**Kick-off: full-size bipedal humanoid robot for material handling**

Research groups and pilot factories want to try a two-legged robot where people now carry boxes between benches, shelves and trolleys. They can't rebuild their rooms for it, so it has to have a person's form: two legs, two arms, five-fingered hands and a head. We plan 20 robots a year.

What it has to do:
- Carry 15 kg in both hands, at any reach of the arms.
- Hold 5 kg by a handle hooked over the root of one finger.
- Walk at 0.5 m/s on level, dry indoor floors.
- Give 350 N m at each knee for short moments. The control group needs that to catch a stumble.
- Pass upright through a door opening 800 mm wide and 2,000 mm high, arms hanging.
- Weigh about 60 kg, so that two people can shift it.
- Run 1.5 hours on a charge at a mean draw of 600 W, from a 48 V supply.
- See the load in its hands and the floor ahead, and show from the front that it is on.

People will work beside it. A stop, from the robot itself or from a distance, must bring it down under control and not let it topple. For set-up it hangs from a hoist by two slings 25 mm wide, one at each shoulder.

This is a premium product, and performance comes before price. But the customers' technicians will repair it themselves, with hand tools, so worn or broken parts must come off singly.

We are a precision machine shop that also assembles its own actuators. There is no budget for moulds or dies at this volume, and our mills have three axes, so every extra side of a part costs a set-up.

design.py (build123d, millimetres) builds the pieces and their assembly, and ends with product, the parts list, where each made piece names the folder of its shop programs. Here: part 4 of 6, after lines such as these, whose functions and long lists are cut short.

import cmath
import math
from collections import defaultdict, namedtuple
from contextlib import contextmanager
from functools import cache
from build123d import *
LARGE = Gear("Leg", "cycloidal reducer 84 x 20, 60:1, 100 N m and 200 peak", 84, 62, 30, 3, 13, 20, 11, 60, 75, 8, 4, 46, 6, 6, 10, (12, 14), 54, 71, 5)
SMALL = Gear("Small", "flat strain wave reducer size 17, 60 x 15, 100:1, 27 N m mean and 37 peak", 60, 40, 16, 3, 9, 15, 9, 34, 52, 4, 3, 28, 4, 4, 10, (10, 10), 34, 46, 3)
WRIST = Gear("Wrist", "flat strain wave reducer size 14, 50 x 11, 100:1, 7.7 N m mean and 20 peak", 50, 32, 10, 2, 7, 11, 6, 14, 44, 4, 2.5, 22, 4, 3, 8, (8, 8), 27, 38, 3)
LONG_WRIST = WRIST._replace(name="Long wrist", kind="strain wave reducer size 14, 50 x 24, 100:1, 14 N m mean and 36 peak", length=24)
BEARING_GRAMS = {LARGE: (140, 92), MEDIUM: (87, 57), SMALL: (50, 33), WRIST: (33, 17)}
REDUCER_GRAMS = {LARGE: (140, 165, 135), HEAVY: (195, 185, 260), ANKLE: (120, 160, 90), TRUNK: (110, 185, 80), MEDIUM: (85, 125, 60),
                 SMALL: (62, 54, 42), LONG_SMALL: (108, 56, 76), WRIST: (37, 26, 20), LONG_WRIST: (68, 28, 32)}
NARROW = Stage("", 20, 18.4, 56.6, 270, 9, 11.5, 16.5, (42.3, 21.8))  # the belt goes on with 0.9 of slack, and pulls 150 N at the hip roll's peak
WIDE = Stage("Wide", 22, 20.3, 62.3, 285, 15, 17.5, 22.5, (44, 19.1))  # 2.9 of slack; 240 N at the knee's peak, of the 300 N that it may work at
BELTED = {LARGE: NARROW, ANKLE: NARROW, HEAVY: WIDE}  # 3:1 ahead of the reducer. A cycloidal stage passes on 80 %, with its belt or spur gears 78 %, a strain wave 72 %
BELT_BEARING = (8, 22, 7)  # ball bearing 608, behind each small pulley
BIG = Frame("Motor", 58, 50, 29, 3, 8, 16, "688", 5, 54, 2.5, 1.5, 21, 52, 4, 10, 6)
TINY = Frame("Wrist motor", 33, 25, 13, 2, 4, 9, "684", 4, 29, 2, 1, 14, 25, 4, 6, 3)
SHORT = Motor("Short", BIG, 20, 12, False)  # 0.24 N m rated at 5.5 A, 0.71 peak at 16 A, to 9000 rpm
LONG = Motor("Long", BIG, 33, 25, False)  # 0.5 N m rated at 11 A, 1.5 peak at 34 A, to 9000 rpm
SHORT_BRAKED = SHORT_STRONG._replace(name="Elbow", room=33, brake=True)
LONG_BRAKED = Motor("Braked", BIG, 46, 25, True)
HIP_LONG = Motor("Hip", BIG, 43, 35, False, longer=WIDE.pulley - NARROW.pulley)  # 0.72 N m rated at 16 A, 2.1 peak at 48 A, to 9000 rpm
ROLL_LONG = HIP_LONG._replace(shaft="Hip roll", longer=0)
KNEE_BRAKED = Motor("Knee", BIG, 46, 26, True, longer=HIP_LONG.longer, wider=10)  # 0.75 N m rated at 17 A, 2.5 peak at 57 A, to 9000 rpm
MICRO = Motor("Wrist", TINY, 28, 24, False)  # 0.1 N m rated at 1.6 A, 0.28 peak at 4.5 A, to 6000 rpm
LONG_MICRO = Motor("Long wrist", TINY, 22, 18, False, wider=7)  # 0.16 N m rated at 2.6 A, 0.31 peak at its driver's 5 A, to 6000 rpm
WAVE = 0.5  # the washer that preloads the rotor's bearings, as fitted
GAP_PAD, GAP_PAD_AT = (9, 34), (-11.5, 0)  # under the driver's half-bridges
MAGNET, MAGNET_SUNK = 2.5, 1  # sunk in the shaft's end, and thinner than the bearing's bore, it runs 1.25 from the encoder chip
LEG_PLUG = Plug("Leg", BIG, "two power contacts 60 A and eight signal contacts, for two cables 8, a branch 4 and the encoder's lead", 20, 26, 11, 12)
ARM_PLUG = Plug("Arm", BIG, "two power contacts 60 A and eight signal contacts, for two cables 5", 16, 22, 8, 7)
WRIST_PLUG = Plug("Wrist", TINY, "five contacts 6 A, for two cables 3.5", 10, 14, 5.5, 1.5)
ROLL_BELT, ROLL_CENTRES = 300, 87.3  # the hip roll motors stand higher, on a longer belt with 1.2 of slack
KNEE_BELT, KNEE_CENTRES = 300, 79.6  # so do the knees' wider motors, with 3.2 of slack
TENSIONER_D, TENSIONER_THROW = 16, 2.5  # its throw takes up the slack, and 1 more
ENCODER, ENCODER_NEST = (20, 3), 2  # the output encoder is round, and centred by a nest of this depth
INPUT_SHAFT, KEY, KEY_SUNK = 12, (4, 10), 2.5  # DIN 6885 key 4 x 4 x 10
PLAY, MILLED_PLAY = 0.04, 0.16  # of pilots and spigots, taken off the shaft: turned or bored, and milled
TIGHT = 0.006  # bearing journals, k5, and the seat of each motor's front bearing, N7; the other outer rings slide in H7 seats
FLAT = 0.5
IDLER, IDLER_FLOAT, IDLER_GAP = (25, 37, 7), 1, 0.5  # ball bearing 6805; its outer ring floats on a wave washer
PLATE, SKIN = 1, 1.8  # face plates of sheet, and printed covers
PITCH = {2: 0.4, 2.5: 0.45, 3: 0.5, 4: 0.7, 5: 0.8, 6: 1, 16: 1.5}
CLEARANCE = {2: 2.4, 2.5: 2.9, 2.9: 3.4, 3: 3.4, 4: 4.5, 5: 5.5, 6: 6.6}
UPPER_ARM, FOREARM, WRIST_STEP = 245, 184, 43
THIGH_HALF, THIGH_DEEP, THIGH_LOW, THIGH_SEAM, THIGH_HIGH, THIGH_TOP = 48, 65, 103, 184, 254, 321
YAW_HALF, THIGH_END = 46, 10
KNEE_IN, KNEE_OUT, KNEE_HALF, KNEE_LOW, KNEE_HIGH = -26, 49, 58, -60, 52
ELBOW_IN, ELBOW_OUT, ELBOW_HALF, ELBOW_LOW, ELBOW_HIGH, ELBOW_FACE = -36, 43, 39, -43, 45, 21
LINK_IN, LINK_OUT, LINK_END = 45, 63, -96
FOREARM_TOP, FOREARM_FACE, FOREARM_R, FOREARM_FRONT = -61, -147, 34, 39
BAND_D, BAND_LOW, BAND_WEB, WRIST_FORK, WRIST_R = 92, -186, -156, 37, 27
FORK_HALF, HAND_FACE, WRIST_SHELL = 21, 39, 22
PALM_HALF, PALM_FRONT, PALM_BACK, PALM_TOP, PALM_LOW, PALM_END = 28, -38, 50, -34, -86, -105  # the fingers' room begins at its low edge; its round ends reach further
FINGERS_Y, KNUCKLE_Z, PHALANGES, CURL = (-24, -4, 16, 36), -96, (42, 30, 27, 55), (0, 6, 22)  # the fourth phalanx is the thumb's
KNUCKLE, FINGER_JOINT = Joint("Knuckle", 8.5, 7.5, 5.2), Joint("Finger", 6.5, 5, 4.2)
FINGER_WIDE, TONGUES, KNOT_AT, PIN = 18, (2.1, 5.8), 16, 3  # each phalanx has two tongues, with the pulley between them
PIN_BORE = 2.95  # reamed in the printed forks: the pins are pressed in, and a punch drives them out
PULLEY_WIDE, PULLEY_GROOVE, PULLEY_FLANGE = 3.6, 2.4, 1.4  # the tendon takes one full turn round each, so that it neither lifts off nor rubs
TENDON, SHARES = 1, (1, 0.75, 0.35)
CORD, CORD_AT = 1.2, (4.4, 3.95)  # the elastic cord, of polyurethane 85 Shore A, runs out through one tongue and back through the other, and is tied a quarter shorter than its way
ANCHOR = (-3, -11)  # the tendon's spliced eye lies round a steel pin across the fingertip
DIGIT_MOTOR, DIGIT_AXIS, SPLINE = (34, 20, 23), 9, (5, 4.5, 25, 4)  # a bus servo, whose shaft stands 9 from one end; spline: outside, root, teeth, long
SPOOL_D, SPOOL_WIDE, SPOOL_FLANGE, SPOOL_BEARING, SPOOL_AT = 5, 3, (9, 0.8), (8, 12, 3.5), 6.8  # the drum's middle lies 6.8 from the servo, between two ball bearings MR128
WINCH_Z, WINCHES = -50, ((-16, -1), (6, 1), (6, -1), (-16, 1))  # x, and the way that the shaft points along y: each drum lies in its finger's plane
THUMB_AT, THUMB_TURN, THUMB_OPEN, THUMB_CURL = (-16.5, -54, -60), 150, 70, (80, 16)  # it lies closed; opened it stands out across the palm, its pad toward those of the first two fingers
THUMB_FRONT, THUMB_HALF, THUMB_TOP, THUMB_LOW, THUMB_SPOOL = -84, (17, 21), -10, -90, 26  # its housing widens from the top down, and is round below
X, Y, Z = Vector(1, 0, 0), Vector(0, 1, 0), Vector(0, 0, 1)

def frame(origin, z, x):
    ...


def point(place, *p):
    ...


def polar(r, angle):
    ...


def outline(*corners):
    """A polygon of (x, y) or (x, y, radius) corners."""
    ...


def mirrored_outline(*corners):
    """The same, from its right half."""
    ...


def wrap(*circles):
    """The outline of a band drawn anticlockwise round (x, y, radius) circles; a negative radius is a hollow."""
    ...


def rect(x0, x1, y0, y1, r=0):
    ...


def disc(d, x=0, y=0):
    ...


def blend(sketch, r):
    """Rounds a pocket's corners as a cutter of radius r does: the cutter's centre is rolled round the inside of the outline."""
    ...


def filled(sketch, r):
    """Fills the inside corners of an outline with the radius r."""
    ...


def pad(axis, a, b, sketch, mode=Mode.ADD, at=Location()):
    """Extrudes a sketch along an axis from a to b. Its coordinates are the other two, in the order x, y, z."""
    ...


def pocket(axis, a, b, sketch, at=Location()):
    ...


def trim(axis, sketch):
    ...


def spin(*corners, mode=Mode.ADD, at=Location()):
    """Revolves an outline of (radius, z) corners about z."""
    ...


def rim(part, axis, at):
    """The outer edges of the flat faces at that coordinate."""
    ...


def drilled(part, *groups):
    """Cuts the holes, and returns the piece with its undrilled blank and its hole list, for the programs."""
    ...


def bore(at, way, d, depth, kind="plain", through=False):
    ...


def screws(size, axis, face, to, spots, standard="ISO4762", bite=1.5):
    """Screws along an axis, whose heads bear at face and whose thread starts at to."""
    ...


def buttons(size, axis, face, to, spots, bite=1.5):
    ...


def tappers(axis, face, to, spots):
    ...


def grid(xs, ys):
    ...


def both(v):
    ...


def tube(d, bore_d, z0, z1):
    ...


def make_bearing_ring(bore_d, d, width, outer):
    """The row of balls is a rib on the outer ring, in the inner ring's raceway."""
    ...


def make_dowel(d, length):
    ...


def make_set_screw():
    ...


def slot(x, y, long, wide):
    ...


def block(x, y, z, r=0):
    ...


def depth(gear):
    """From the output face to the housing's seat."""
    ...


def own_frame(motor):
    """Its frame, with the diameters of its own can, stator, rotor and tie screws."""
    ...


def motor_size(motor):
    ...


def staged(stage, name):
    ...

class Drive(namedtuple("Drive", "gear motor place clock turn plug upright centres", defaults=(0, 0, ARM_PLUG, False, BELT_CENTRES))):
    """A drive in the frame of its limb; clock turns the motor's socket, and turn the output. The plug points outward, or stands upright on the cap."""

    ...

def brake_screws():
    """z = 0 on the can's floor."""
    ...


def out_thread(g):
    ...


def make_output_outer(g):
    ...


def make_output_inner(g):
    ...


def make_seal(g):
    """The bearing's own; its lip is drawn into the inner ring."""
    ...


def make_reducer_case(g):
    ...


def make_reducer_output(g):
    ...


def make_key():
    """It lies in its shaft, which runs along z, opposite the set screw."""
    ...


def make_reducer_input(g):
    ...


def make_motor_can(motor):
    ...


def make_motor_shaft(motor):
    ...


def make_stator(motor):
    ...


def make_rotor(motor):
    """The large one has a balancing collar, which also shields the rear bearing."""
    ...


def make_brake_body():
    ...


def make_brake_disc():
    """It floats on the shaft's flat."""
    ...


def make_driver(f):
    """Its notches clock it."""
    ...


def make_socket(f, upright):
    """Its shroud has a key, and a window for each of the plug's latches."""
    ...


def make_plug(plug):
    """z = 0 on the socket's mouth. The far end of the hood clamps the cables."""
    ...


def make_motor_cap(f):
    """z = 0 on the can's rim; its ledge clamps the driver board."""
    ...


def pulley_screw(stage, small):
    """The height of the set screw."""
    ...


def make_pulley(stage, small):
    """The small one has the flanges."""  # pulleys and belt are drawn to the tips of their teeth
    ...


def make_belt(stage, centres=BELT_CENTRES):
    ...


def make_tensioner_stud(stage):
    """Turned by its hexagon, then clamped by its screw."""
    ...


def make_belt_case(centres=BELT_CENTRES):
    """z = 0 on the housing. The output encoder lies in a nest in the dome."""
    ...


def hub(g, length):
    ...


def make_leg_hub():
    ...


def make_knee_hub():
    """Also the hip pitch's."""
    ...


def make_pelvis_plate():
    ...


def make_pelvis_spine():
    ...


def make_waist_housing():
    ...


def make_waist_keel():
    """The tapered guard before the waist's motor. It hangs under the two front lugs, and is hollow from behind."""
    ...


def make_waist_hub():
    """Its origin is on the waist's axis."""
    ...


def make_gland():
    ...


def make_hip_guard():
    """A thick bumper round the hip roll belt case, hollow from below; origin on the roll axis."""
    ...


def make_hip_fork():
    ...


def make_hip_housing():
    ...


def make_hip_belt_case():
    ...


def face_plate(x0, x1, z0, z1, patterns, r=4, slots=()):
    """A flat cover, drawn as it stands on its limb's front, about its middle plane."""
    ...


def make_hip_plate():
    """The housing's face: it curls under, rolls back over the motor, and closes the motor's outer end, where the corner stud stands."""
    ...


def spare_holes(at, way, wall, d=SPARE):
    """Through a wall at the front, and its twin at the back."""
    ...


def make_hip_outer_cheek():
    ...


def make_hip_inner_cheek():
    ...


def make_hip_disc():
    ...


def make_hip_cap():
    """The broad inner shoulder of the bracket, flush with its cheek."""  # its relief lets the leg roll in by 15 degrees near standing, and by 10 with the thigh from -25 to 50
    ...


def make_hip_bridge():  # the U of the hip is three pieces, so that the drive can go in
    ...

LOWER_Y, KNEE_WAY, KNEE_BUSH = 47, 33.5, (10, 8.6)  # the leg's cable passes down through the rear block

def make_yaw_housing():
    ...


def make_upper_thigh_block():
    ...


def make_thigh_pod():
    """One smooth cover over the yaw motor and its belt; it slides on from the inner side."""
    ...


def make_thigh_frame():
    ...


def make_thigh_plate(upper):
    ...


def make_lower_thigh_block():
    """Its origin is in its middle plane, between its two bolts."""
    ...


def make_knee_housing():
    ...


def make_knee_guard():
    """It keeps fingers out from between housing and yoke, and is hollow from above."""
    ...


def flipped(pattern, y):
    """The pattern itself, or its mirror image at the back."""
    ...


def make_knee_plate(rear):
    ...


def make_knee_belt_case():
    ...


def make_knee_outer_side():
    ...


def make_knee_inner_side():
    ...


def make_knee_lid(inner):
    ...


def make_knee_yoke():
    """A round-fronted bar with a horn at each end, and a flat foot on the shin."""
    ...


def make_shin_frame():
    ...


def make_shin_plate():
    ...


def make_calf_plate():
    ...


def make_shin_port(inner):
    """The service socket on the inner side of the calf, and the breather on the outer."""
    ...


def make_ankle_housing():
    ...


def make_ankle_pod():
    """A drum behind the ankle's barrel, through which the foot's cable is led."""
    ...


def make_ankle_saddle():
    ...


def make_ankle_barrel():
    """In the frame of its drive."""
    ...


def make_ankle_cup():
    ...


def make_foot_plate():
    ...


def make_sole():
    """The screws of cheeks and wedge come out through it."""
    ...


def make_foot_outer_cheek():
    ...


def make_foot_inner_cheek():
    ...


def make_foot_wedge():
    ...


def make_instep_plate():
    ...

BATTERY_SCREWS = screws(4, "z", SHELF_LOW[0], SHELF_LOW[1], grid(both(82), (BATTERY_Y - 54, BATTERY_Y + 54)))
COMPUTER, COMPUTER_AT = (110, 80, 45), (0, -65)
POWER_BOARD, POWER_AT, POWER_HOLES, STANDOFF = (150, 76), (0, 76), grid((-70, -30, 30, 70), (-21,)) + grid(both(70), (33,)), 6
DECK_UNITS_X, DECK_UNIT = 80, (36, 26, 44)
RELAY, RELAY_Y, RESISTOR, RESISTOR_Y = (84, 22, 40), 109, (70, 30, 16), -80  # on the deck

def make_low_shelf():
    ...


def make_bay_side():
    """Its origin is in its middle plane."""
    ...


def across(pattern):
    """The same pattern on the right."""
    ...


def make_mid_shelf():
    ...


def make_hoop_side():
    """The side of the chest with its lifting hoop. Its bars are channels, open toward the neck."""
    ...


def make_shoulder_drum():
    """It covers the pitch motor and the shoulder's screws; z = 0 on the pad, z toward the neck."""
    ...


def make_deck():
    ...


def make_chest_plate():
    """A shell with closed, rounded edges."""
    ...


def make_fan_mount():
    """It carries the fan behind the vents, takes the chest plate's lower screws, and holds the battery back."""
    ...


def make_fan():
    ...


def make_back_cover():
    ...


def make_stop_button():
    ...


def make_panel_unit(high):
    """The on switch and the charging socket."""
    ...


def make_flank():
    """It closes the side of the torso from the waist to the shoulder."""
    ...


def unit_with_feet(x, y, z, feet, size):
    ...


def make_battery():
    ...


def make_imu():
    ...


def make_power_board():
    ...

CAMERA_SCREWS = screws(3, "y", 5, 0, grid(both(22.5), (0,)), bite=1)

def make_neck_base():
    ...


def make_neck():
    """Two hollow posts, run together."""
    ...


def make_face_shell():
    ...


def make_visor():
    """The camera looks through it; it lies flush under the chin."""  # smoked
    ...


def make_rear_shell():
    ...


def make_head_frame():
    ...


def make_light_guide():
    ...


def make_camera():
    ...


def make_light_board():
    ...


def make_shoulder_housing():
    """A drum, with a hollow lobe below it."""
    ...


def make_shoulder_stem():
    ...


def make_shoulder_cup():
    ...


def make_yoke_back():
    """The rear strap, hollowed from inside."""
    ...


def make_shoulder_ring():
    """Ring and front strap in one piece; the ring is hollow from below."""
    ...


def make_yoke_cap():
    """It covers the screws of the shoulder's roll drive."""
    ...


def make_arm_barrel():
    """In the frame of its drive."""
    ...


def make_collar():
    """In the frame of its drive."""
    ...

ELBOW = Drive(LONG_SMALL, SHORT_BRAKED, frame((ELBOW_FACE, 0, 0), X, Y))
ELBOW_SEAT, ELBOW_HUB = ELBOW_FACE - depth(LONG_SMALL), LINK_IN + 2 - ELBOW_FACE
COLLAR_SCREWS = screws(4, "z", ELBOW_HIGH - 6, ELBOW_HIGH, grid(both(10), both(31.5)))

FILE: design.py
ELBOW_PLATE_SCREWS = buttons(3, "y", -ELBOW_HALF - PLATE, -ELBOW_HALF, grid((ELBOW_IN + 7, ELBOW_OUT - 7), (ELBOW_LOW + 8, ELBOW_HIGH - 9)))
ELBOW_OUT_SCREWS = ELBOW.out_screws(ELBOW_HUB + 8)
LINK_SCREWS = screws(5, "x", LINK_IN + 10, LINK_IN, grid(both(11), (LINK_END + 14, LINK_END - 10)))
FOREARM_ROLL = Drive(SMALL, SHORT, frame((0, 0, FOREARM_FACE), -Z, Y))
FOREARM_PLATE_SCREWS = buttons(3, "y", -FOREARM_FRONT - PLATE, -FOREARM_FRONT, grid((0,), (-98, -124, -134)), 1.2)
FOREARM_BOSS = buttons(5, "x", -LINK_IN - 3, -LINK_IN, [(0, FOREARM_TOP - 22)], 1.2)
FOREARM_ROOF, FOREARM_RIBS, FOREARM_DRUM = 1.5, (36, 144), (48, 6)  # the cap's wall; the ribs' angles from the front; the inner boss: diameter, height
BAND_OUT_SCREWS = FOREARM_ROLL.out_screws(FOREARM_FACE - BAND_WEB - 4.5)
FORK_PLATE_SCREWS = screws(4, "x", WRIST_FORK + 4, WRIST_FORK, grid(both(14), (BAND_WEB + 4.5,)))


@cache
def make_elbow_block():
    with BuildPart() as part:
        pad("x", ELBOW_IN, ELBOW_OUT, rect(-ELBOW_HALF, ELBOW_HALF, ELBOW_LOW, ELBOW_HIGH, 1))
        pad("x", ELBOW_IN - 18, ELBOW_IN, disc(66))
        pocket("y", -ELBOW_HALF, ELBOW_HALF, outline((ELBOW_SEAT, ELBOW_LOW + 4, 7), (ELBOW_OUT - 3, ELBOW_LOW + 4, 20), (ELBOW_OUT - 3, ELBOW_HIGH - 6, 18), (ELBOW_SEAT, ELBOW_HIGH - 6, 7)))
        pocket("x", ELBOW_SEAT, ELBOW_OUT, disc(SMALL.d + 2))
        pocket("x", ELBOW_IN - 18, ELBOW_SEAT - SMALL.floor, disc(BIG.d + 3))
        reach = [bore((p.X, p.Y, ELBOW_LOW), Z, 8, 6, through=True) for p in COLLAR_SCREWS.heads]
        return drilled(part, ELBOW.seats(True), COLLAR_SCREWS.clear(), *reach, *(flipped(ELBOW_PLATE_SCREWS, y).tapped() for y in both(1)))


@cache
def make_elbow_plate():
    return face_plate(ELBOW_IN + 1, ELBOW_OUT - 1, ELBOW_LOW + 1, ELBOW_HIGH - 3, [ELBOW_PLATE_SCREWS], 3)


@cache
def make_elbow_hub():
    return hub(SMALL, ELBOW_HUB)


@cache
def make_elbow_link():
    with BuildPart() as part:
        pad("x", LINK_IN, LINK_OUT, wrap((0, 0, 34), (0, LINK_END, 25)))
        fillet(rim(part, "x", LINK_OUT), 3)
        pocket("x", LINK_IN, LINK_OUT - 3, blend(wrap((0, 0, 31), (0, LINK_END, 22)) & rect(-40, 40, LINK_END + 21, 40), 4.2) - disc(SMALL.ring + 4))
        pocket("x", LINK_IN, LINK_OUT - 3, disc(16))
        spare = spare_holes((LINK_IN + 8, -29.5, LINK_END / 2 - 3), (0, 1, 0), 3.2, CLEARANCE[4])
        return drilled(part, ELBOW.pilot(ELBOW_HUB), ELBOW_OUT_SCREWS.clear(LINK_OUT - LINK_IN - 10), LINK_SCREWS.clear(LINK_OUT - LINK_IN - 10), spare)


def forearm_outline(lugs):
    ribs = [wrap((0, 0, 2.5), (*polar(FOREARM_R + 0.5, 90 + way * angle), 2.5)) for angle in FOREARM_RIBS for way in both(1)]
    body = disc(2 * FOREARM_R) + rect(-15, 15, -FOREARM_FRONT, FOREARM_FRONT, 2) + ribs
    return filled(body + outline((3 - LINK_IN, -17), (LINK_IN, -17, 2), (LINK_IN, 17, 2), (3 - LINK_IN, 17)) if lugs else body, 6.5)


def forearm_side(more=0):
    """Its bevels let the elbow close."""
    return mirrored_outline((FOREARM_FRONT + 2, FOREARM_FACE + 4), (FOREARM_FRONT + 2, FOREARM_TOP - 19 + 1.2 * more), (15 + 0.3 * more, FOREARM_TOP + more))


@cache
def make_forearm():
    with BuildPart() as part:
        low, seat = FOREARM_FACE + 4, FOREARM_FACE + depth(SMALL)
        pad("z", low, LINK_END - 24, forearm_outline(False))
        pad("z", LINK_END - 24, FOREARM_TOP, forearm_outline(True))
        pad("x", -LINK_IN, 3 - LINK_IN, disc(30, 0, FOREARM_BOSS.heads[0].Z))
        trim("x", forearm_side())
        pocket("z", seat + SMALL.floor, FOREARM_TOP, disc(BIG.d + 5))
        pocket("z", low, seat, disc(SMALL.d + 3))
        pocket("z", seat + SMALL.floor, FOREARM_TOP, rect(7 - LINK_IN, 0, -14.5, 14.5, 5.5))
        pocket("z", FOREARM_TOP - 20, FOREARM_TOP, rect(-0.5 - ARM_PLUG.wide / 2, 0.5 + ARM_PLUG.wide / 2, -FOREARM_FRONT, FOREARM_FRONT))
        return drilled(part, FOREARM_ROLL.seats(True), LINK_SCREWS.tapped(), FOREARM_BOSS.tapped(7), *(flipped(FOREARM_PLATE_SCREWS, y).tapped() for y in both(1)))


@cache
def make_forearm_cap():
    """It closes the forearm's top, and ends in the round boss on the inner side."""
    (d, high), z = FOREARM_DRUM, FOREARM_BOSS.heads[0].Z
    with BuildPart() as part:
        pad("z", FOREARM_TOP - 20, FOREARM_TOP + FOREARM_ROOF, forearm_outline(True) & rect(-60, LINK_IN - 0.5, -60, 60))
        pad("z", FOREARM_TOP, FOREARM_TOP + FOREARM_ROOF, rect(-LINK_IN - 1, 0, -8, 8))
        trim("x", forearm_side(FOREARM_ROOF) - forearm_side())
        pocket("z", FOREARM_TOP - 20, FOREARM_TOP, rect(-0.5 - ARM_PLUG.wide / 2, 0.5 + ARM_PLUG.wide / 2, 24, 60))
        spin((0, 0), (d / 2, 0), (d / 2, high, 3), (6, high), (6, 3), (0, 3), at=frame((-LINK_IN, 0, z), -X, Y))
        return drilled(part, FOREARM_BOSS.clear())


@cache
def make_forearm_plate():
    return face_plate(-14, 14, FOREARM_FACE + 4, FOREARM_TOP - 21, [FOREARM_PLATE_SCREWS], 9)


@cache
def make_wrist_band():
    with BuildPart() as part:
        pad("z", BAND_LOW, FOREARM_FACE + 2, disc(BAND_D))
        pocket("z", BAND_LOW, BAND_WEB, disc(BAND_D - 4))
        for x in both(1):
            pocket("x", x * WRIST_FORK, x * BAND_D, rect(-FORK_HALF, FORK_HALF, BAND_LOW - 1, 0))
        for y in both(1):
            pocket("z", BAND_WEB, FOREARM_FACE, blend(disc(BAND_D - 4) & rect(-40, 40, *sorted((y * 23, y * 50))), 4.2))
            pocket("y", y * (BAND_D / 2 - 8), y * BAND_D, disc(28, 0, FOREARM_FACE + 7))  # a scallop under the forearm's plate
        pocket("z", BAND_WEB, FOREARM_FACE + 2, disc(8))
        ports = [bore((0, y, BAND_LOW + 10), (0, -y / abs(y), 0), 9, 5, through=True) for y in both(BAND_D / 2)]
        return drilled(part, FOREARM_ROLL.pilot(), BAND_OUT_SCREWS.clear(4.5), FORK_PLATE_SCREWS.tapped(), across(FORK_PLATE_SCREWS).tapped(), *ports)


# ================================================================ Wrist: origin on its deviation axis; hand: on its pitch axis
DEVIATION = Drive(LONG_WRIST, LONG_MICRO, frame((WRIST_FORK + 1, 0, 0), X, Z), 180, plug=WRIST_PLUG)
WRIST_PITCH = Drive(WRIST, MICRO, frame((0, HAND_FACE, -WRIST_STEP), Y, -X), plug=WRIST_PLUG)
HAND = Pos(0, 0, -WRIST_STEP)
WRIST_OUT_SCREWS = DEVIATION.out_screws(4)
HAND_OUT_SCREWS = WRIST_PITCH.out_screws(4).moved(HAND.inverse())
PALM_MIDDLE = Pos(0, (PALM_FRONT + PALM_BACK) / 2, 0)
PALM_SCREWS = tappers("z", PALM_TOP + 4, PALM_TOP, grid(both(PALM_HALF - 5.5), (PALM_FRONT + 4.5, PALM_BACK - 4.5)))
COVER_SCREWS = tappers("x", PALM_HALF - 2.5, PALM_HALF - 4, grid((FINGERS_Y[0] + 10, FINGERS_Y[3] - 10), (PALM_LOW + 6,)))
THUMB_SCREWS = tappers("y", PALM_FRONT - 10.2, PALM_FRONT, [(-8.5, PALM_TOP - 6), (10, PALM_LOW + 6.5)])
THUMB_BASE = Pos(*THUMB_AT) * Rot(0, 0, THUMB_TURN)  # its x points the way that the thumb opens
THUMB = THUMB_BASE * Rot(0, -THUMB_OPEN, 0)
SPOOL_R = (SPOOL_D + TENDON) / 2  # of the tendon on the drum
SPOOL_BODY = SPOOL_WIDE / 2 + SPOOL_FLANGE[1]  # from the drum's middle to each bearing
SPOOL_END = SPOOL_AT + SPOOL_BODY + SPOOL_BEARING[2]
THUMB_LEVEL = THUMB_AT[2] - KNUCKLE.arm  # the tendon runs level from the drum to the underside of the first pulley
THUMB_MOTOR = frame(point(THUMB_BASE, -THUMB_SPOOL, -SPOOL_R, THUMB_LEVEL + SPOOL_AT - THUMB_AT[2]), -Z, -Y)
THUMB_SPLIT = THUMB_MOTOR.position.Y - DIGIT_AXIS - 0.2  # the cover shuts the servo in
THUMB_COVER_SCREWS = tappers("y", THUMB_FRONT + 3.5, THUMB_SPLIT, grid((0,), (THUMB_TOP - 9, PALM_LOW + 9)))
THUMB_KNOTS = (24, 34)  # the tip has a cord of its own, tied tighter, so that it stays straight until the thumb meets something
THUMB_LEAD_Z = PALM_TOP + 9
CORD_KNOTS = (13.5, 14)  # above the knuckles of the fingers, and of the thumb
HAND_BOARD, HAND_BOARD_LOW = (6, 58, 34), PALM_LOW + 10  # it stands behind the palm's cover
PALM_WAY = (PALM_HALF - 7.5, -17, PALM_TOP + 4)


def wrist_fork():
    half, top = FORK_HALF - PLAY, FOREARM + FOREARM_FACE + 1
    pad("x", WRIST_FORK, WRIST_FORK + 8, wrap((0, 0, half), (half - 2, top - 2, 2), (2 - half, top - 2, 2)))
    return FORK_PLATE_SCREWS.moved(Pos(0, 0, FOREARM)).clear(4)


@cache
def make_wrist_fork():
    with BuildPart() as part:
        holes = wrist_fork()
        return drilled(part, DEVIATION.pilot(deep=1), WRIST_OUT_SCREWS.clear(3), holes)


@cache
def make_wrist_guard():
    """It covers the deviation motor's cap and plug; the cross-roller alone carries the hand."""
    room = TINY.d / 2 + 2
    with BuildPart() as part:
        holes = wrist_fork()
        pocket("x", WRIST_FORK, WRIST_FORK + 5.5, disc(2 * room) + rect(-room, room, -2 * room, 0))
        return drilled(part, holes)


@cache
def make_wrist_block():
    """The floors of two drives, crossed; a shell stands round the deviation's reducer, and one round the pitch motor."""
    r, seat, hand_seat = WRIST_R, WRIST_FORK + 1 - depth(LONG_WRIST), HAND_FACE - depth(WRIST)
    floor, hand_floor, low, shoulder = seat - LONG_WRIST.floor, hand_seat - WRIST.floor, -WRIST_STEP - r, -own_frame(LONG_MICRO).d / 2 - 2.5
    with BuildPart() as part:
        pad("x", -r, r, filled(disc(2 * r) + rect(hand_floor - WRIST_SHELL, hand_seat, low, 0), 6.5))
        trim("y", outline((-r, low, r - 0.5), (r, low, r - 0.5), (r, r), (floor, r), (floor, shoulder), (-r, shoulder, 4)))
        pocket("x", -r, floor, rect(-r, hand_floor - WRIST_SHELL, low, 0))  # the shoulder ends square
        pocket("x", seat, r, disc(WRIST.d + 1))
        pocket("y", hand_seat, r, disc(WRIST.d + 1, 0, -WRIST_STEP))
        pocket("y", -r, hand_floor, blend(disc(TINY.d + 1, 0, -WRIST_STEP) + (disc(2 * r - 5, 0, -WRIST_STEP) & rect(-r, r, low, -r - 3)), 4.2))
        return drilled(part, DEVIATION.seats(), WRIST_PITCH.seats())


@cache
def make_palm_bracket():
    ear = WRIST.ring / 2 + 3
    with BuildPart() as part:
        pad("z", PALM_TOP, PALM_TOP + 4, rect(-PALM_HALF, PALM_HALF, PALM_FRONT, PALM_BACK, 4))
        pad("y", HAND_FACE - 1, HAND_FACE + 7, outline((-ear, PALM_TOP + 2), (ear, PALM_TOP + 2), (ear, ear, ear - 0.5), (-ear, ear, ear - 0.5)))
        ways = [bore((x, *PALM_WAY[1:]), -Z, 9, 4, through=True) for x in both(PALM_WAY[0])]
        return drilled(part, WRIST_PITCH.moved(HAND.inverse()).pilot(deep=1), HAND_OUT_SCREWS.clear(3), PALM_SCREWS.clear(), *ways)


def knuckle_slot(at, joint):
    """Between the ears of a finger joint, with its pin along y at the origin of at; the ceiling over the tongues is the finger's stop."""
    r, (inner, outer) = joint.r + 1, TONGUES
    pocket("y", -outer - 0.3, outer + 0.3, rect(-r - 3, r, -20, joint.tongue + 0.3), at)
    pocket("y", -inner, inner, rect(-r - 3, r, 0, joint.r + 0.4), at)
    pocket("y", -FINGER_WIDE / 2 - 1, FINGER_WIDE / 2 + 1, disc(PIN_BORE), at)


def cord_ways(low, high, at=Location()):
    for y in both(CORD_AT[1]):
        pocket("z", low, high, disc(CORD + 0.5, CORD_AT[0], y), at)


def knot_room(z, end, at=Location()):
    pocket("x", CORD_AT[0] - 1.6, end, slot(0, z, 2 * CORD_AT[1] + 3.5, 3.5), at)


@cache
def make_phalanx(k):
    """z = 0 on its own pin; it closes toward -x. The tendon lies free in a groove along that side."""
    joint, long, tip = KNUCKLE if k in (0, 3) else FINGER_JOINT, PHALANGES[k], k == 2
    r, end, start, half, (inner, outer) = joint.r, FINGER_JOINT.r, -joint.r - 0.7, FINGER_WIDE / 2, TONGUES
    with BuildPart() as part:
        if tip:
            pad("y", -half, half, outline((-r, start), (1 - r, -long, 4), (r - 3, -long, 4.5), (r, start)))
        else:
            taper = [(end, start - 16)] * (r > end)
            pad("y", -half, half, mirrored_outline((r, start), *taper, (end, -long)) + disc(2 * end, 0, -long))
        chamfer([edge for y in both(half) for edge in rim(part, "y", y) if edge.center().Z < start - 0.1], 0.9)
        pad("y", -outer, outer, outline((-joint.tongue, start - 1), (end - 0.3, start - 1), (end - 0.3, joint.tongue), (-joint.tongue, joint.tongue, joint.tongue - 0.1)) - disc(PIN + 0.4))
        pocket("y", -inner, inner, rect(-20, 20, start, 20))
        if tip:  # the anchor pin's hole, and a slot in which the tendon's eye swings free
            pocket("y", -half, half, disc(PIN_BORE, *ANCHOR))
            pocket("y", -inner, inner, rect(-20, ANCHOR[0] + 3.2, ANCHOR[1] - 3.2, 0))
        else:
            pocket("y", -inner, inner, rect(-20, 1.2 - FINGER_JOINT.arm, -long, 0))
            knuckle_slot(Pos(0, 0, -long), FINGER_JOINT)
        cord_ways(-KNOT_AT if tip else -long, 6)
        for z in ((), (), (KNOT_AT,), THUMB_KNOTS)[k]:
            knot_room(-z, r)
    return part.part


def finger_pulley_profile(joint):
    """Without its groove."""
    r, hole = joint.arm - TENDON / 2 + PULLEY_FLANGE, (PIN + 0.1) / 2
    return [(hole, 0), (r, 0), (r, PULLEY_WIDE), (hole, PULLEY_WIDE)]


@cache
def make_finger_pulley(joint):
    with BuildPart() as part:
        spin(*finger_pulley_profile(joint))
        pocket("z", (PULLEY_WIDE - PULLEY_GROOVE) / 2, (PULLEY_WIDE + PULLEY_GROOVE) / 2, disc(4 * joint.arm) - disc(2 * joint.arm - TENDON))
    return part.part


def on_pulley(joint, angle):
    """The tendon's place and way, as (x, z), that far round a pulley from its palm side."""
    c, s = polar(1, angle)
    return (-joint.arm * c, -joint.arm * s), (s, -c)


def entry_angle(x, z):
    """At which the tendon from that place meets a knuckle's pulley."""
    return math.degrees(math.atan2(-x, z) - math.asin(KNUCKLE.arm / math.hypot(x, z)))


def digit_motor_outline(more=0, top=DIGIT_AXIS):
    """A winch's frame: z = 0 on the servo's face, its shaft toward +z; it goes in from +x."""
    long, wide, _ = DIGIT_MOTOR
    return rect(DIGIT_AXIS - long - more, top, -wide / 2 - more, wide / 2 + more, 1 + more)


def winch_room(at):
    """The pocket takes the servo's torque, and the trough under the spool's bearings the tendon's pull."""
    pocket("z", -DIGIT_MOTOR[2] - 0.25, 0.25, digit_motor_outline(0.2, 30), at)
    for d, end in ((SPOOL_BEARING[1] + 0.1, SPOOL_END + 0.2), (SPOOL_FLANGE[0] + 1, SPOOL_END + 0.6)):
        pocket("z", 0, end, disc(d) + rect(0, 30, -d / 2, d / 2), at)


def winch_keeper(at, top):
    """It fills the trough above the bearings."""
    half = SPOOL_BEARING[1] / 2 - 0.2
    pad("z", 0.5, SPOOL_END, rect(4, top, -half, half) - disc(SPOOL_BEARING[1] + 0.2), at=at)


def finger_winches():
    """For each finger: the frame of its winch, and where the tendon leaves the drum."""
    for y, (x, way) in zip(FINGERS_Y, WINCHES):
        yield frame((x, y - way * SPOOL_AT, WINCH_Z), Y * way, Z), Vector(x + (SPOOL_R if x < 0 else -SPOOL_R), y, WINCH_Z)


def tray_outline(less=0):
    """Above the servos, between the bracket's screws."""
    (near, _), (far, _), half = *WINCHES[:2], DIGIT_MOTOR[1] / 2 + 0.2 - less
    return rect(near - half, far, PALM_FRONT + 9 + less, PALM_BACK - 9 - less, 1) + rect(far - half, far + half, PALM_FRONT + 4.5 + less, PALM_BACK - 4.5 - less, 1)


def palm_body(part):
    """Palm and cover are cut from one body, which is round below. Their origin is in its middle plane, between the two middle fingers."""
    half = (PALM_BACK - PALM_FRONT) / 2
    pad("y", -half, half, mirrored_outline((PALM_HALF, PALM_TOP), (PALM_HALF, PALM_END, PALM_HALF - 1)))
    fillet([edge for y in both(half) for edge in rim(part, "y", y) if edge.center().Z < PALM_TOP - 1], 4)


def palm_cover_outline(more=0):
    half = (PALM_BACK - PALM_FRONT) / 2 - 8 + more
    return rect(-half, half, PALM_LOW + 1 - more, PALM_TOP - 16 + more, 4 + more)

@cache
def make_palm():
    middle, inside, half = PALM_MIDDLE.inverse(), PALM_HALF - 4, FINGER_WIDE / 2
    with BuildPart() as part:
        palm_body(part)
        pocket("y", FINGERS_Y[0] - half - 0.6, FINGERS_Y[3] + half + 0.6, outline((-40, PALM_LOW + 8), (-PALM_HALF, PALM_LOW + 8), (-12, PALM_LOW), (KNUCKLE.r + 2, PALM_LOW), (KNUCKLE.r + 2, PALM_END - 1), (-40, PALM_END - 1)), middle)
        pocket("x", inside, PALM_HALF, palm_cover_outline(0.2))
        pocket("z", WINCH_Z + DIGIT_AXIS, PALM_TOP, tray_outline() + rect(0, inside, PALM_FRONT + 10, PALM_BACK - 10, 1), middle)
        pocket("z", HAND_BOARD_LOW, PALM_TOP, rect(inside - HAND_BOARD[0] - 0.2, inside, -HAND_BOARD[1] / 2 - 0.2, HAND_BOARD[1] / 2 + 0.2))
        for y, (winch, drum) in zip(FINGERS_Y, finger_winches()):
            at = middle * Pos(0, y, KNUCKLE_Z)
            pad("y", -half, half, disc(2 * KNUCKLE.r) + rect(-KNUCKLE.r, KNUCKLE.r, 0, PALM_LOW - KNUCKLE_Z + 1), at=at)
            knuckle_slot(at, KNUCKLE)
            winch_room(middle * winch)
            pocket("y", -TONGUES[0], TONGUES[0], wrap((drum.X, drum.Z - KNUCKLE_Z, 1.6), (*on_pulley(KNUCKLE, entry_angle(drum.X, drum.Z - KNUCKLE_Z))[0], 2.4)), at)
            cord_ways(0, CORD_KNOTS[0], at)
            knot_room(CORD_KNOTS[0], PALM_HALF, at)
        pocket("y", PALM_FRONT, PALM_BACK, disc(PIN_BORE, 0, KNUCKLE_Z), middle)  # the long pin is tight only in the palm's two end walls
        pocket("y", FINGERS_Y[0] - half - 0.3, FINGERS_Y[3] + half + 0.3, disc(PIN + 0.1, 0, KNUCKLE_Z), middle)
        return drilled(part, *(s.moved(middle).tapped() for s in (PALM_SCREWS, COVER_SCREWS, THUMB_SCREWS)), flipped(THUMB_SCREWS.moved(middle), -1).tapped())


@cache
def make_winch_keeper():
    """Under the palm's bracket it holds the four servos and their bearings down; the leads run between its legs."""
    middle, top = PALM_MIDDLE.inverse(), PALM_TOP - WINCH_Z - 0.5
    with BuildPart() as part:
        pad("z", PALM_TOP - 1.2, PALM_TOP, tray_outline(0.3), at=middle)
        for winch, _ in finger_winches():
            winch_keeper(middle * winch, top)
            pad("z", -10, 1, rect(DIGIT_AXIS + 0.1, top, -3, 3), at=middle * winch)
    return part.part


@cache
def make_palm_cover():
    with BuildPart() as part:
        palm_body(part)
        pad("x", PALM_HALF - 4, PALM_HALF, palm_cover_outline(), Mode.INTERSECT)
        return drilled(part, COVER_SCREWS.moved(PALM_MIDDLE.inverse()).clear(2.5))


def thumb_body(part, front, rear):
    """Housing and cover are cut from one rounded body."""
    narrow, wide = THUMB_HALF
    pad("y", THUMB_FRONT, PALM_FRONT, mirrored_outline((narrow, THUMB_TOP), (wide, PALM_TOP - 4, 60), (wide, THUMB_LOW, wide - 2)))
    fillet([edge for edge in rim(part, "y", THUMB_FRONT) if edge.center().Z < THUMB_TOP - 1], 14)
    trim("z", rect(-2 * wide, 2 * wide, front, rear))


@cache
def make_thumb_housing():
    half, root, x = FINGER_WIDE / 2, KNUCKLE.r + 1, THUMB_MOTOR.position.X
    with BuildPart() as part:
        thumb_body(part, THUMB_SPLIT, PALM_FRONT)
        pocket("y", -half - 0.8, half + 0.8, rect(-50, root, -40, root), THUMB)
        pad("y", -half, half, disc(2 * KNUCKLE.r) + rect(-KNUCKLE.r, KNUCKLE.r, 0, root + 1), at=THUMB)
        knuckle_slot(THUMB, KNUCKLE)
        for y in both(1):  # the pin's ways in
            pocket("y", y * half, y * 30, disc(PIN + 0.5), THUMB)
        pocket("z", -2, 2, rect(-THUMB_SPOOL, 0, -TONGUES[0], TONGUES[0]), THUMB_BASE * Pos(0, 0, -KNUCKLE.arm))
        winch_room(THUMB_MOTOR)
        cord_ways(0, CORD_KNOTS[1], THUMB)
        knot_room(CORD_KNOTS[1], 20, THUMB)
        pocket("x", x - 14, x, rect(THUMB_AT[1] - 6, THUMB_AT[1], THUMB_AT[2] + 7.5, THUMB_AT[2] + 13))  # the knots are reached from the servo's pocket
        pocket("y", THUMB_SPLIT, PALM_FRONT - 2, rect(-12, 12, PALM_TOP - 1, THUMB_TOP - 3, 3) - rect(-4, 4, THUMB_COVER_SCREWS.heads[0].Z - 4, THUMB_TOP))
        pocket("y", THUMB_SPLIT, THUMB_SPLIT + 12, rect(x - 2.5, x + 2.5, PALM_TOP - 6, PALM_TOP))  # the servo's lead
        pocket("y", PALM_FRONT - 2, PALM_FRONT, disc(6, x, THUMB_LEAD_Z))
        return drilled(part, THUMB_SCREWS.clear(PALM_FRONT - THUMB_FRONT), THUMB_COVER_SCREWS.tapped())


@cache
def make_thumb_cover():
    with BuildPart() as part:
        thumb_body(part, THUMB_FRONT, THUMB_SPLIT)
        winch_keeper(THUMB_MOTOR, DIGIT_AXIS + 1)
        return drilled(part, THUMB_COVER_SCREWS.clear(3.5))


def spline(less=0):
    """The corners of the servo's 25-tooth shaft."""
    outside, root, teeth, _ = SPLINE
    return [polar(((outside, root)[k % 2] - less) / 2, k * 180 / teeth) for k in range(2 * teeth)]


@cache
def make_digit_motor():
    with BuildPart() as part:
        pad("z", -DIGIT_MOTOR[2], 0, digit_motor_outline())
    return part.part


@cache
def make_digit_shaft():
    with BuildPart() as part:
        pad("z", 0.1, SPLINE[3], outline(*spline(PLAY)))
    return part.part


def spool_profile():
    """Without the drum's groove."""
    r, flange, (a, b), start = (SPOOL_BEARING[0] + TIGHT) / 2, SPOOL_FLANGE[0] / 2, (SPOOL_AT + z for z in both(SPOOL_BODY)), 2 * SPOOL_AT - SPOOL_END
    return [(0, start), (r - 0.3, start), (r, start + 0.3), (r, a), (flange, a), (flange, b), (r, b), (r, SPOOL_END - 0.3), (r - 0.3, SPOOL_END), (0, SPOOL_END)]


@cache
def make_spool():
    """The tendon enters the drum, and is knotted in the far journal."""
    start = 2 * SPOOL_AT - SPOOL_END
    with BuildPart() as part:
        spin(*spool_profile())
        pocket("z", SPOOL_AT - SPOOL_WIDE / 2, SPOOL_AT + SPOOL_WIDE / 2, disc(SPOOL_FLANGE[0] + 1) - disc(SPOOL_D))
        pocket("z", start, SPLINE[3] + 0.2, outline(*spline()))
        return drilled(part, bore((0, 0, start), Z, SPLINE[1], SPLINE[3] + 0.4 - start), bore((0, 0, SPOOL_END), -Z, 5, 3), bore((0, 0, SPOOL_END), -Z, 2, SPOOL_END - SPOOL_AT + 0.2),
                       bore((SPOOL_D / 2, 0, SPOOL_AT + 0.7), -X, 1.5, SPOOL_D / 2))


# ================================================================ The list of pieces
# Each entry: its shape, what it is, and the axis across which it is its own mirror image ("handed" if there is none).
PIECES = {}
BLACK, BRIGHT, NYLON, GLOSS, SMOKED, SILVER = "#121316 anodised", "aluminium", "#141416 plastic", "#050607 paint", "#050607 plastic", "#c9ccd2 paint"
AL, STRONG, SHEET = "aluminium 6061-T6", "aluminium 7075-T6", "aluminium 5052-H32"


def bought(shape, what, finish, grams=None, symmetry="y", **more):
    return shape, {"bought": what, "finish": finish, **({"grams": grams} if grams else {}), **more}, symmetry


def made(name, shape, material, finish, symmetry="y"):
    PIECES[name] = shape, {"folder": name.lower().replace(" ", "_"), "material": material, "finish": finish}, symmetry


def threads_of(pattern, deep):
    return [{"male": False, "d": h.d, "pitch": PITCH[h.d], "from": list(h.at), "to": list(h.at + h.way * deep)} for h in pattern.tapped(deep)]


for g, (case_grams, output_grams, input_grams) in REDUCER_GRAMS.items():
    gearing = "discs, pins and rollers" if "cycloidal" in g.kind else "splines"
    unit = f"{g.kind}, case and carrier of aluminium 7075, {gearing} of hardened steel, with input bearings and " + ("keyed input shaft" if g in BELTED else "Oldham coupling")
    PIECES[f"{g.name} reducer case"] = bought(lambda g=g: make_reducer_case(g), unit, BLACK, case_grams, material=STRONG)
    PIECES[f"{g.name} reducer output"] = bought(lambda g=g: make_reducer_output(g), unit, BRIGHT, output_grams, material=STRONG, threads=threads_of(Drive(g, None, Location()).out_screws(1), out_thread(g)))
    PIECES[f"{g.name} reducer input"] = bought(lambda g=g: make_reducer_input(g), unit, "steel", input_grams, material="steel")
for g, (outer_grams, inner_grams) in BEARING_GRAMS.items():
    unit = f"sealed thin-section cross-roller bearing {g.bore} x {g.race} x {g.bearing}, outer ring with a bolting flange {g.d} x {g.flange}"
    PIECES[f"{g.name} output bearing outer"] = bought(lambda g=g: make_output_outer(g), unit, "blackened steel", outer_grams, material="steel")
    PIECES[f"{g.name} output bearing inner"] = bought(lambda g=g: make_output_inner(g), unit, "steel", inner_grams, material="steel")
    PIECES[f"{g.name} lip seal"] = bought(lambda g=g: make_seal(g), unit, "black rubber", material="rubber NBR")
for name, sizes in (("688", (BIG.shaft, BIG.bearing, BIG.width)), ("684", (TINY.shaft, TINY.bearing, TINY.width)), ("608", BELT_BEARING), ("6805", IDLER)):
    for ring in ("inner", "outer"):
        PIECES[f"Bearing {name} {ring}"] = bought(lambda sizes=sizes, ring=ring: make_bearing_ring(*sizes, ring == "outer"), f"BEARING {name}", "steel")
for m, watts, stator_grams, rotor_grams in ((SHORT, 225, 85, 35), (SHORT_BRAKED, 280, 82, 52), (LONG, 470, 165, 70), (LONG_BRAKED, 470, 165, 70),
                                            (HIP_LONG, 680, 225, 98), (KNEE_BRAKED, 700, 215, 138), (MICRO, 65, 45, 16), (LONG_MICRO, 100, 46, 32)):
    made(f"{m.name} motor can", lambda m=m: make_motor_can(m), AL, BLACK)
    made(f"{m.name} motor shaft", lambda m=m: make_motor_shaft(m), "stainless steel 303", "stainless steel")
    unit = f"frameless brushless motor {own_frame(m).stator} x {m.stack} (stator and rotor), 48 V {watts} W, with thermistor"
    PIECES[f"Stator {motor_size(m)}"] = bought(lambda m=m: make_stator(m), unit, "copper", stator_grams, material="steel")
    PIECES[f"Rotor {motor_size(m)}"] = bought(lambda m=m: make_rotor(m), unit, "steel", rotor_grams, material="steel")
made(f"{ROLL_LONG.shaft} motor shaft", lambda: make_motor_shaft(ROLL_LONG), "stainless steel 303", "stainless steel")
for plug in (LEG_PLUG, ARM_PLUG, WRIST_PLUG):
    PIECES[f"{plug.name} plug"] = bought(lambda plug=plug: make_plug(plug), f"keyed, latching cable plug with hood and cable clamp, {plug.contacts}", "black plastic", plug.grams, material="PA6")
for name, f, upright, kind in (("Motor", BIG, False, "angled"), ("Upright motor", BIG, True, "upright"), ("Wrist motor", TINY, False, "angled")):
    contacts = "two power contacts 60 A and eight signal contacts" if f is BIG else "five contacts 6 A"
    PIECES[f"{name} socket"] = bought(lambda f=f, upright=upright: make_socket(f, upright), f"{kind} board socket, {contacts}", "black plastic", 4 if f is BIG else 0.7, material="PA6")
for f in (BIG, TINY):
    made(f"{f.name} cap", lambda f=f: make_motor_cap(f), "PA12", NYLON)
    PIECES[f"Wave washer {f.bearing}"] = bought(lambda f=f: tube(f.bearing - 0.2, f.bearing - 3, 0, WAVE), f"wave washer for bearing {f.bearing_name}, free height 1.2", "blackened steel",
                                                material="spring steel", flexible=True)  # drawn flat, as it is squeezed
    PIECES[f"Encoder magnet {f.magnet}"] = bought(lambda f=f: tube(f.magnet, 0, 0, MAGNET), f"MAGNET {f.magnet}x{MAGNET}", "nickel")
made("Motor driver", lambda: make_driver(BIG), "FR4", "green plastic")
PIECES["Wrist motor driver"] = bought(lambda: make_driver(TINY), "micro servo drive 48 V 5 A, 25 round, with CAN, a separate logic supply and a magnetic encoder that counts turns in standby", "green plastic", 5)
for name, torque in (("Brake", 0.5), ("Elbow brake", 0.4)):  # at the joint they hold 115 N m (knee, shoulder) and 67 (elbow), and slip before the reducer's peak
    unit = f"power-off brake 44 x 12, 48 V 6 W, {torque} N m, with D-bore hub"
    PIECES[f"{name} body"] = bought(make_brake_body, unit, "blackened steel", 80, material="steel", threads=threads_of(brake_screws(), 6))
    PIECES[f"{name} disc"] = bought(make_brake_disc, unit, "steel", 12, material="steel")
PIECES["Wave washer 37"] = bought(lambda: tube(IDLER[1] - 0.2, IDLER[1] - 6, 0, IDLER_FLOAT), "wave washer for bearing 6805, free height 2.5", "blackened steel", 1, material="spring steel", flexible=True)
PIECES["Key"] = bought(make_key, "parallel key DIN 6885 A 4 x 4 x 10", "steel", material="steel C45")
for stage in (NARROW, WIDE):
    for name, small, shaft, teeth, hub_r in (("small", True, BIG.shaft + PLAY, stage.teeth, stage.small / 2), ("large", False, INPUT_SHAFT, 3 * stage.teeth, INPUT_SHAFT / 2 + 4)):
        high, what = pulley_screw(stage, small), f"timing pulley 3MGT-{stage.width}, {teeth} teeth, {shaft:.0f} D-bore" + " with keyway" * (not small)
        PIECES[staged(stage, name + " pulley")] = bought(lambda stage=stage, small=small: make_pulley(stage, small), what, "aluminium", material=STRONG,
                                                         threads=[{"male": False, "d": 3, "pitch": PITCH[3], "from": [shaft / 2 - FLAT, 0, high], "to": [hub_r, 0, high]}])
    unit = f"eccentric idler roller {TENSIONER_D} x {stage.width + 1} on needles, throw {TENSIONER_THROW}"
    PIECES[staged(stage, "tensioner stud")] = bought(lambda stage=stage: make_tensioner_stud(stage), unit, "steel", material="steel")
    PIECES[staged(stage, "tensioner roller")] = bought(lambda stage=stage: tube(TENSIONER_D, 10.2, 0.1 - stage.pulley, -1.6), unit, "steel", stage.width - 1, material="steel")
    PIECES[staged(stage, "lead bush")] = bought(lambda stage=stage: tube(3 - PLAY, 2, -stage.pulley, LARGE.floor), f"nylon cable bush 3 x 2, cut to {stage.pulley + LARGE.floor}", "white plastic", material="PA6")
    PIECES[staged(stage, "belt")] = bought(lambda stage=stage: make_belt(stage), f"timing belt GT3 {stage.belt}-3MGT-{stage.width}", "black rubber", round(stage.width * 2 / 3), "z", material="rubber CR")
PIECES["Long belt"] = bought(lambda: make_belt(NARROW, ROLL_CENTRES), f"timing belt GT3 {ROLL_BELT}-3MGT-{NARROW.width}", "black rubber", 7, "z", material="rubber CR")
PIECES["Knee belt"] = bought(lambda: make_belt(WIDE, KNEE_CENTRES), f"timing belt GT3 {KNEE_BELT}-3MGT-{WIDE.width}", "black rubber", 11, "z", material="rubber CR")
LONG_BELTS = {ROLL_CENTRES: "Long belt", KNEE_CENTRES: "Knee belt"}
PIECES["Set screw"] = bought(make_set_screw, "ISO4026 M3x4", "blackened steel")
PIECES["Gap pad"] = bought(lambda: block(*GAP_PAD, BIG.rim), "self-adhesive thermal gap pad 34 x 9 x 4, 6 W/mK", "grey rubber", 2, material="silicone")
PIECES["Cable bush"] = bought(lambda: tube(KNEE_BUSH[0] - PLAY, KNEE_BUSH[1], KNEE_HIGH - 12, THIGH_LOW + THIGH_END + 5), "nylon cable bush 10 x 8.6", "white plastic", material="PA6")
PIECES["Output encoder"] = bought(lambda: tube(ENCODER[0] - PLAY, 0, 0, ENCODER[1]), "absolute magnetic encoder module with plug, 20 round, 18 bit, 3.3 V", "green plastic", 2)
made("Belt case", make_belt_case, "PA12", NYLON)
made("Long belt case", lambda: make_belt_case(ROLL_CENTRES), "PA12", NYLON)
made("Leg hub", make_leg_hub, STRONG, BRIGHT)
made("Knee hub", make_knee_hub, STRONG, BRIGHT)

for name, shape, material, finish, symmetry in (
    ("Pelvis plate", make_pelvis_plate, AL, BLACK, "x"), ("Pelvis spine", make_pelvis_spine, STRONG, BRIGHT, "x"), ("Waist housing", make_waist_housing, AL, BLACK, "x"),
    ("Waist hub", make_waist_hub, AL, BLACK, "x"), ("Waist keel", make_waist_keel, "PA12", NYLON, "x"), ("Hip guard", make_hip_guard, "PA12", NYLON, "x"), ("Hip fork", make_hip_fork, STRONG, BRIGHT, "x"),
    ("Hip housing", make_hip_housing, AL, BLACK, "handed"), ("Hip belt case", make_hip_belt_case, AL, BLACK, "handed"), ("Hip plate", make_hip_plate, "PA12", NYLON, "handed"),
    ("Hip outer cheek", make_hip_outer_cheek, STRONG, BRIGHT, "y"), ("Hip inner cheek", make_hip_inner_cheek, STRONG, BRIGHT, "y"), ("Hip disc", make_hip_disc, "PA12", NYLON, "y"),
    ("Hip cap", make_hip_cap, "PA12", SILVER, "handed"), ("Hip bridge", make_hip_bridge, STRONG, BRIGHT, "y"), ("Yaw housing", make_yaw_housing, AL, BLACK, "y"), ("Upper thigh block", make_upper_thigh_block, AL, BRIGHT, "x"),
    ("Thigh pod", make_thigh_pod, "PA12", NYLON, "handed"), ("Thigh frame", make_thigh_frame, AL, BLACK, "y"),
    ("Lower thigh plate", lambda: make_thigh_plate(0), SHEET, BLACK, "x"), ("Upper thigh plate", lambda: make_thigh_plate(1), SHEET, BLACK, "x"),
    ("Lower thigh block", make_lower_thigh_block, AL, BRIGHT, "y"), ("Knee housing", make_knee_housing, AL, BLACK, "y"), ("Knee plate", lambda: make_knee_plate(0), SHEET, BLACK, "y"),
    ("Knee back plate", lambda: make_knee_plate(1), SHEET, BLACK, "y"), ("Knee guard", make_knee_guard, "PA12", SILVER, "handed"),
    ("Knee belt case", make_knee_belt_case, AL, BLACK, "y"), ("Knee outer side", make_knee_outer_side, STRONG, BLACK, "y"), ("Knee inner side", make_knee_inner_side, AL, BLACK, "y"),
    ("Knee outer lid", lambda: make_knee_lid(0), SHEET, BLACK, "y"), ("Knee inner lid", lambda: make_knee_lid(1), SHEET, BLACK, "y"), ("Knee yoke", make_knee_yoke, STRONG, BRIGHT, "handed"),
    ("Shin frame", make_shin_frame, AL, BLACK, "x"), ("Shin plate", make_shin_plate, SHEET, BLACK, "x"), ("Calf plate", make_calf_plate, SHEET, BLACK, "x"),
    ("Ankle housing", make_ankle_housing, AL, BLACK, "x"), ("Ankle pod", make_ankle_pod, "PA12", NYLON, "handed"), ("Ankle saddle", make_ankle_saddle, STRONG, BLACK, "x"),
    ("Ankle barrel", make_ankle_barrel, AL, BLACK, "x"), ("Ankle cup", make_ankle_cup, AL, BLACK, "y"), ("Foot plate", make_foot_plate, AL, BLACK, "x"),
    ("Sole", make_sole, "rubber", "black rubber", "x"), ("Foot outer cheek", make_foot_outer_cheek, STRONG, BRIGHT, "handed"), ("Foot inner cheek", make_foot_inner_cheek, STRONG, BRIGHT, "handed"),
    ("Foot wedge", make_foot_wedge, "PA12", NYLON, "x"), ("Instep plate", make_instep_plate, SHEET, BRIGHT, "x"),
    ("Low shelf", make_low_shelf, AL, BLACK, "x"), ("Bay side", make_bay_side, AL, BLACK, "x"), ("Mid shelf", make_mid_shelf, AL, BLACK, "x"), ("Hoop side", make_hoop_side, AL, BLACK, "handed"),
    ("Deck", make_deck, AL, BLACK, "x"), ("Chest plate", make_chest_plate, "PA12", SILVER, "x"), ("Fan mount", make_fan_mount, "PA12", NYLON, "x"), ("Back cover", make_back_cover, SHEET, BLACK, "x"),
    ("Flank", make_flank, "PA12", NYLON, "handed"), ("Shoulder drum", make_shoulder_drum, "PA12", NYLON, "y"), ("Power board", make_power_board, "FR4", "green plastic", "x"),
    ("Neck base", make_neck_base, AL, BLACK, "x"), ("Neck", make_neck, "PA12", GLOSS, "x"), ("Face shell", make_face_shell, "PA12", GLOSS, "x"), ("Rear head shell", make_rear_shell, "PA12", NYLON, "x"),
    ("Head frame", make_head_frame, "PA12", NYLON, "x"), ("Light guide", make_light_guide, "acrylic", "white plastic", "x"), ("Visor", make_visor, "resin", SMOKED, "x"),
    ("Light board", make_light_board, "FR4", "green plastic", "x"),
    ("Shoulder housing", make_shoulder_housing, AL, BLACK, "y"), ("Shoulder stem", make_shoulder_stem, STRONG, BLACK, "z"), ("Shoulder cup", make_shoulder_cup, AL, BLACK, "y"),
    ("Yoke cap", make_yoke_cap, SHEET, BRIGHT, "x"), ("Yoke back", make_yoke_back, STRONG, BRIGHT, "x"), ("Shoulder ring", make_shoulder_ring, STRONG, BRIGHT, "x"),
    ("Arm barrel", make_arm_barrel, AL, BLACK, "y"), ("Collar", make_collar, AL, BRIGHT, "y"), ("Elbow block", make_elbow_block, AL, BLACK, "y"), ("Elbow plate", make_elbow_plate, SHEET, BLACK, "y"),
    ("Elbow hub", make_elbow_hub, STRONG, BRIGHT, "y"), ("Elbow link", make_elbow_link, STRONG, BRIGHT, "y"), ("Forearm", make_forearm, AL, BLACK, "y"), ("Forearm plate", make_forearm_plate, SHEET, BLACK, "x"),
    ("Forearm cap", make_forearm_cap, "PA12", NYLON, "handed"),
    ("Wrist band", make_wrist_band, AL, BRIGHT, "y"), ("Wrist fork", make_wrist_fork, STRONG, BLACK, "y"), ("Wrist guard", make_wrist_guard, AL, BLACK, "y"),
    ("Wrist block", make_wrist_block, AL, BLACK, "handed"), ("Palm bracket", make_palm_bracket, STRONG, BLACK, "x"),
    ("Palm", make_palm, "PA12", NYLON, "y"), ("Palm cover", make_palm_cover, "PA12", NYLON, "y"), ("Winch keeper", make_winch_keeper, "PA12", NYLON, "y"),
    ("Thumb housing", make_thumb_housing, "PA12", SILVER, "handed"), ("Thumb cover", make_thumb_cover, "PA12", SILVER, "handed"),
    ("Near phalanx", lambda: make_phalanx(0), "PA12", NYLON, "y"), ("Middle phalanx", lambda: make_phalanx(1), "PA12", NYLON, "y"), ("Fingertip", lambda: make_phalanx(2), "PA12", NYLON, "y"),
    ("Thumb phalanx", lambda: make_phalanx(3), "PA12", NYLON, "y"), ("Spool", make_spool, STRONG, BRIGHT, "y"),
    ("Knuckle pulley", lambda: make_finger_pulley(KNUCKLE), STRONG, BLACK, "y"), ("Finger pulley", lambda: make_finger_pulley(FINGER_JOINT), STRONG, BLACK, "y"),
):
    made(name, shape, material, finish, symmetry)
DIGIT_UNIT = "multi-turn bus servo 34 x 20 x 23 with steel gears, encoder and plugged lead, 12 V 1.5 A, 100 rpm, 0.45 N m and 1.4 at stall, 25-tooth spline"
SPOOL_UNIT = "shielded ball bearing MR128, 8 x 12 x 3.5"


def thread(d, pitch, start, end, male=True):
    return [{"male": male, "d": d, "pitch": pitch, "from": [0, 0, start], "to": [0, 0, end]}]


PIECES.update({
    "Cable gland": bought(make_gland, "cable gland M16 x 1.5, cable 4.5 to 10", "black plastic", 6, threads=thread(16, 1.5, 0, -8)),
    "Shin socket": bought(lambda: make_shin_port(True), "panel socket M16 x 1 with screw cap, 48 V 1 A and CAN", "black plastic", 18, threads=thread(16, 1, 0, -7)),
    "Shin vent": bought(lambda: make_shin_port(False), "breather plug M16 x 1", "black plastic", 4, threads=thread(16, 1, 0, -7)),
    "Panel nut": bought(lambda: tube(19, 16, -4, 0), "slotted panel nut M16 x 1", "black plastic", material="PA6", threads=thread(16, 1, 0, -4, False)),
    "On switch": bought(lambda: make_panel_unit(3), "latching push switch M16 x 1, two poles, 60 V 3 A", "black plastic", 12, threads=thread(16, 1, 0, -10)),
    "Charging socket": bought(lambda: make_panel_unit(7), "charging socket M16 x 1 with cap, 60 V 10 A", "black plastic", 12, threads=thread(16, 1, 0, -10)),
    "Battery": bought(make_battery, "lithium-ion pack 48 V 20 Ah, 80 A (13S4P, 21700), in its own case with four M4 feet; protection board, thermistor, plugs; fuses 80 A drives, 5 A logic, 10 A charger", "#27405e plastic", 4400, threads=threads_of(BATTERY_SCREWS, 8)),
    "Computer": bought(lambda: unit_with_feet(*COMPUTER, grid(both(61), both(30)), 3), "embedded computer 12 V 40 W with heat sink and five CAN ports", "dark grey paint", 520),
    "Contactor": bought(lambda: unit_with_feet(*DECK_UNIT, grid((0,), both(18)), 4), "DC contactor 100 A, coil 12 V 2 W, with precharge and mirror contact", "black plastic", 150),
    "Radio stop": bought(lambda: unit_with_feet(*DECK_UNIT, grid((0,), both(18)), 4), "wireless stop receiver 12 V 1 W, two channels and reset", "black plastic", 60),
    "Safety relay": bought(lambda: unit_with_feet(*RELAY, grid(both(RELAY[0] / 2 + 6), (0,)), 3), "safety relay 12 V 2 W, two channels, monitored reset, one instant contact and two delayed by 3 s", "black plastic", 90),
    "Braking resistor": bought(lambda: unit_with_feet(*RESISTOR, grid(both(RESISTOR[0] / 2 + 6), (0,)), 3), "aluminium-housed braking resistor 4.7 ohm 60 W, 2 kJ a pulse, with thermostat (opens at 120 C) and thermal fuse (184 C, 60 V 15 A)", BLACK, 75),
    "Stop button": bought(make_stop_button, "emergency stop button 22, two break contacts 48 V 2 A", "#c0281e plastic", 45, threads=thread(22, 1, 0, -24)),
    "Stop button nut": bought(lambda: tube(28, 22, -PLATE - 5, -PLATE), "panel nut M22 x 1", "black plastic", material="PA6", threads=thread(22, 1, -PLATE, -PLATE - 5, False)),
    "Fan": bought(make_fan, "fan 60 x 15, 12 V 2 W", "black plastic", 35),
    "Inertial unit": bought(make_imu, "inertial measurement unit 9 to 60 V 0.3 W, CAN, with standby", "#b8672a paint", 9),
    "Camera": bought(make_camera, "depth and colour camera 90 x 25 x 25, USB 5 V 3 W", "dark grey paint", 72, threads=threads_of(CAMERA_SCREWS, 5)),
    "Board spacer": bought(lambda: tube(6, CLEARANCE[3], 0, STANDOFF), "nylon spacer M3 x 6", "white plastic", material="PA6"),
    "Digit motor": bought(make_digit_motor, DIGIT_UNIT, "dark grey paint", 36),
    "Digit motor shaft": bought(make_digit_shaft, DIGIT_UNIT, "steel"),
    "Bearing MR128 inner": bought(lambda: make_bearing_ring(*SPOOL_BEARING, False), SPOOL_UNIT, "steel", 0.4, material="steel"),
    "Bearing MR128 outer": bought(lambda: make_bearing_ring(*SPOOL_BEARING, True), SPOOL_UNIT, "steel", 0.6, material="steel"),
    "Hand controller": bought(lambda: block(*HAND_BOARD, 1), "servo hub 48 V in, 12 V 6 A out, CAN to five bus servos, separate logic supply with standby, keyed sockets on its upper edge", "green plastic", 20),
    "Finger pin": bought(lambda: make_dowel(PIN, FINGER_WIDE), f"ISO2338 {PIN}x{FINGER_WIDE}", "steel"),
    "Knuckle pin": bought(lambda: make_dowel(PIN, PALM_BACK - PALM_FRONT - 2), f"ground steel rod 3 h6, cut to {PALM_BACK - PALM_FRONT - 2}", "steel", material="steel"),
})
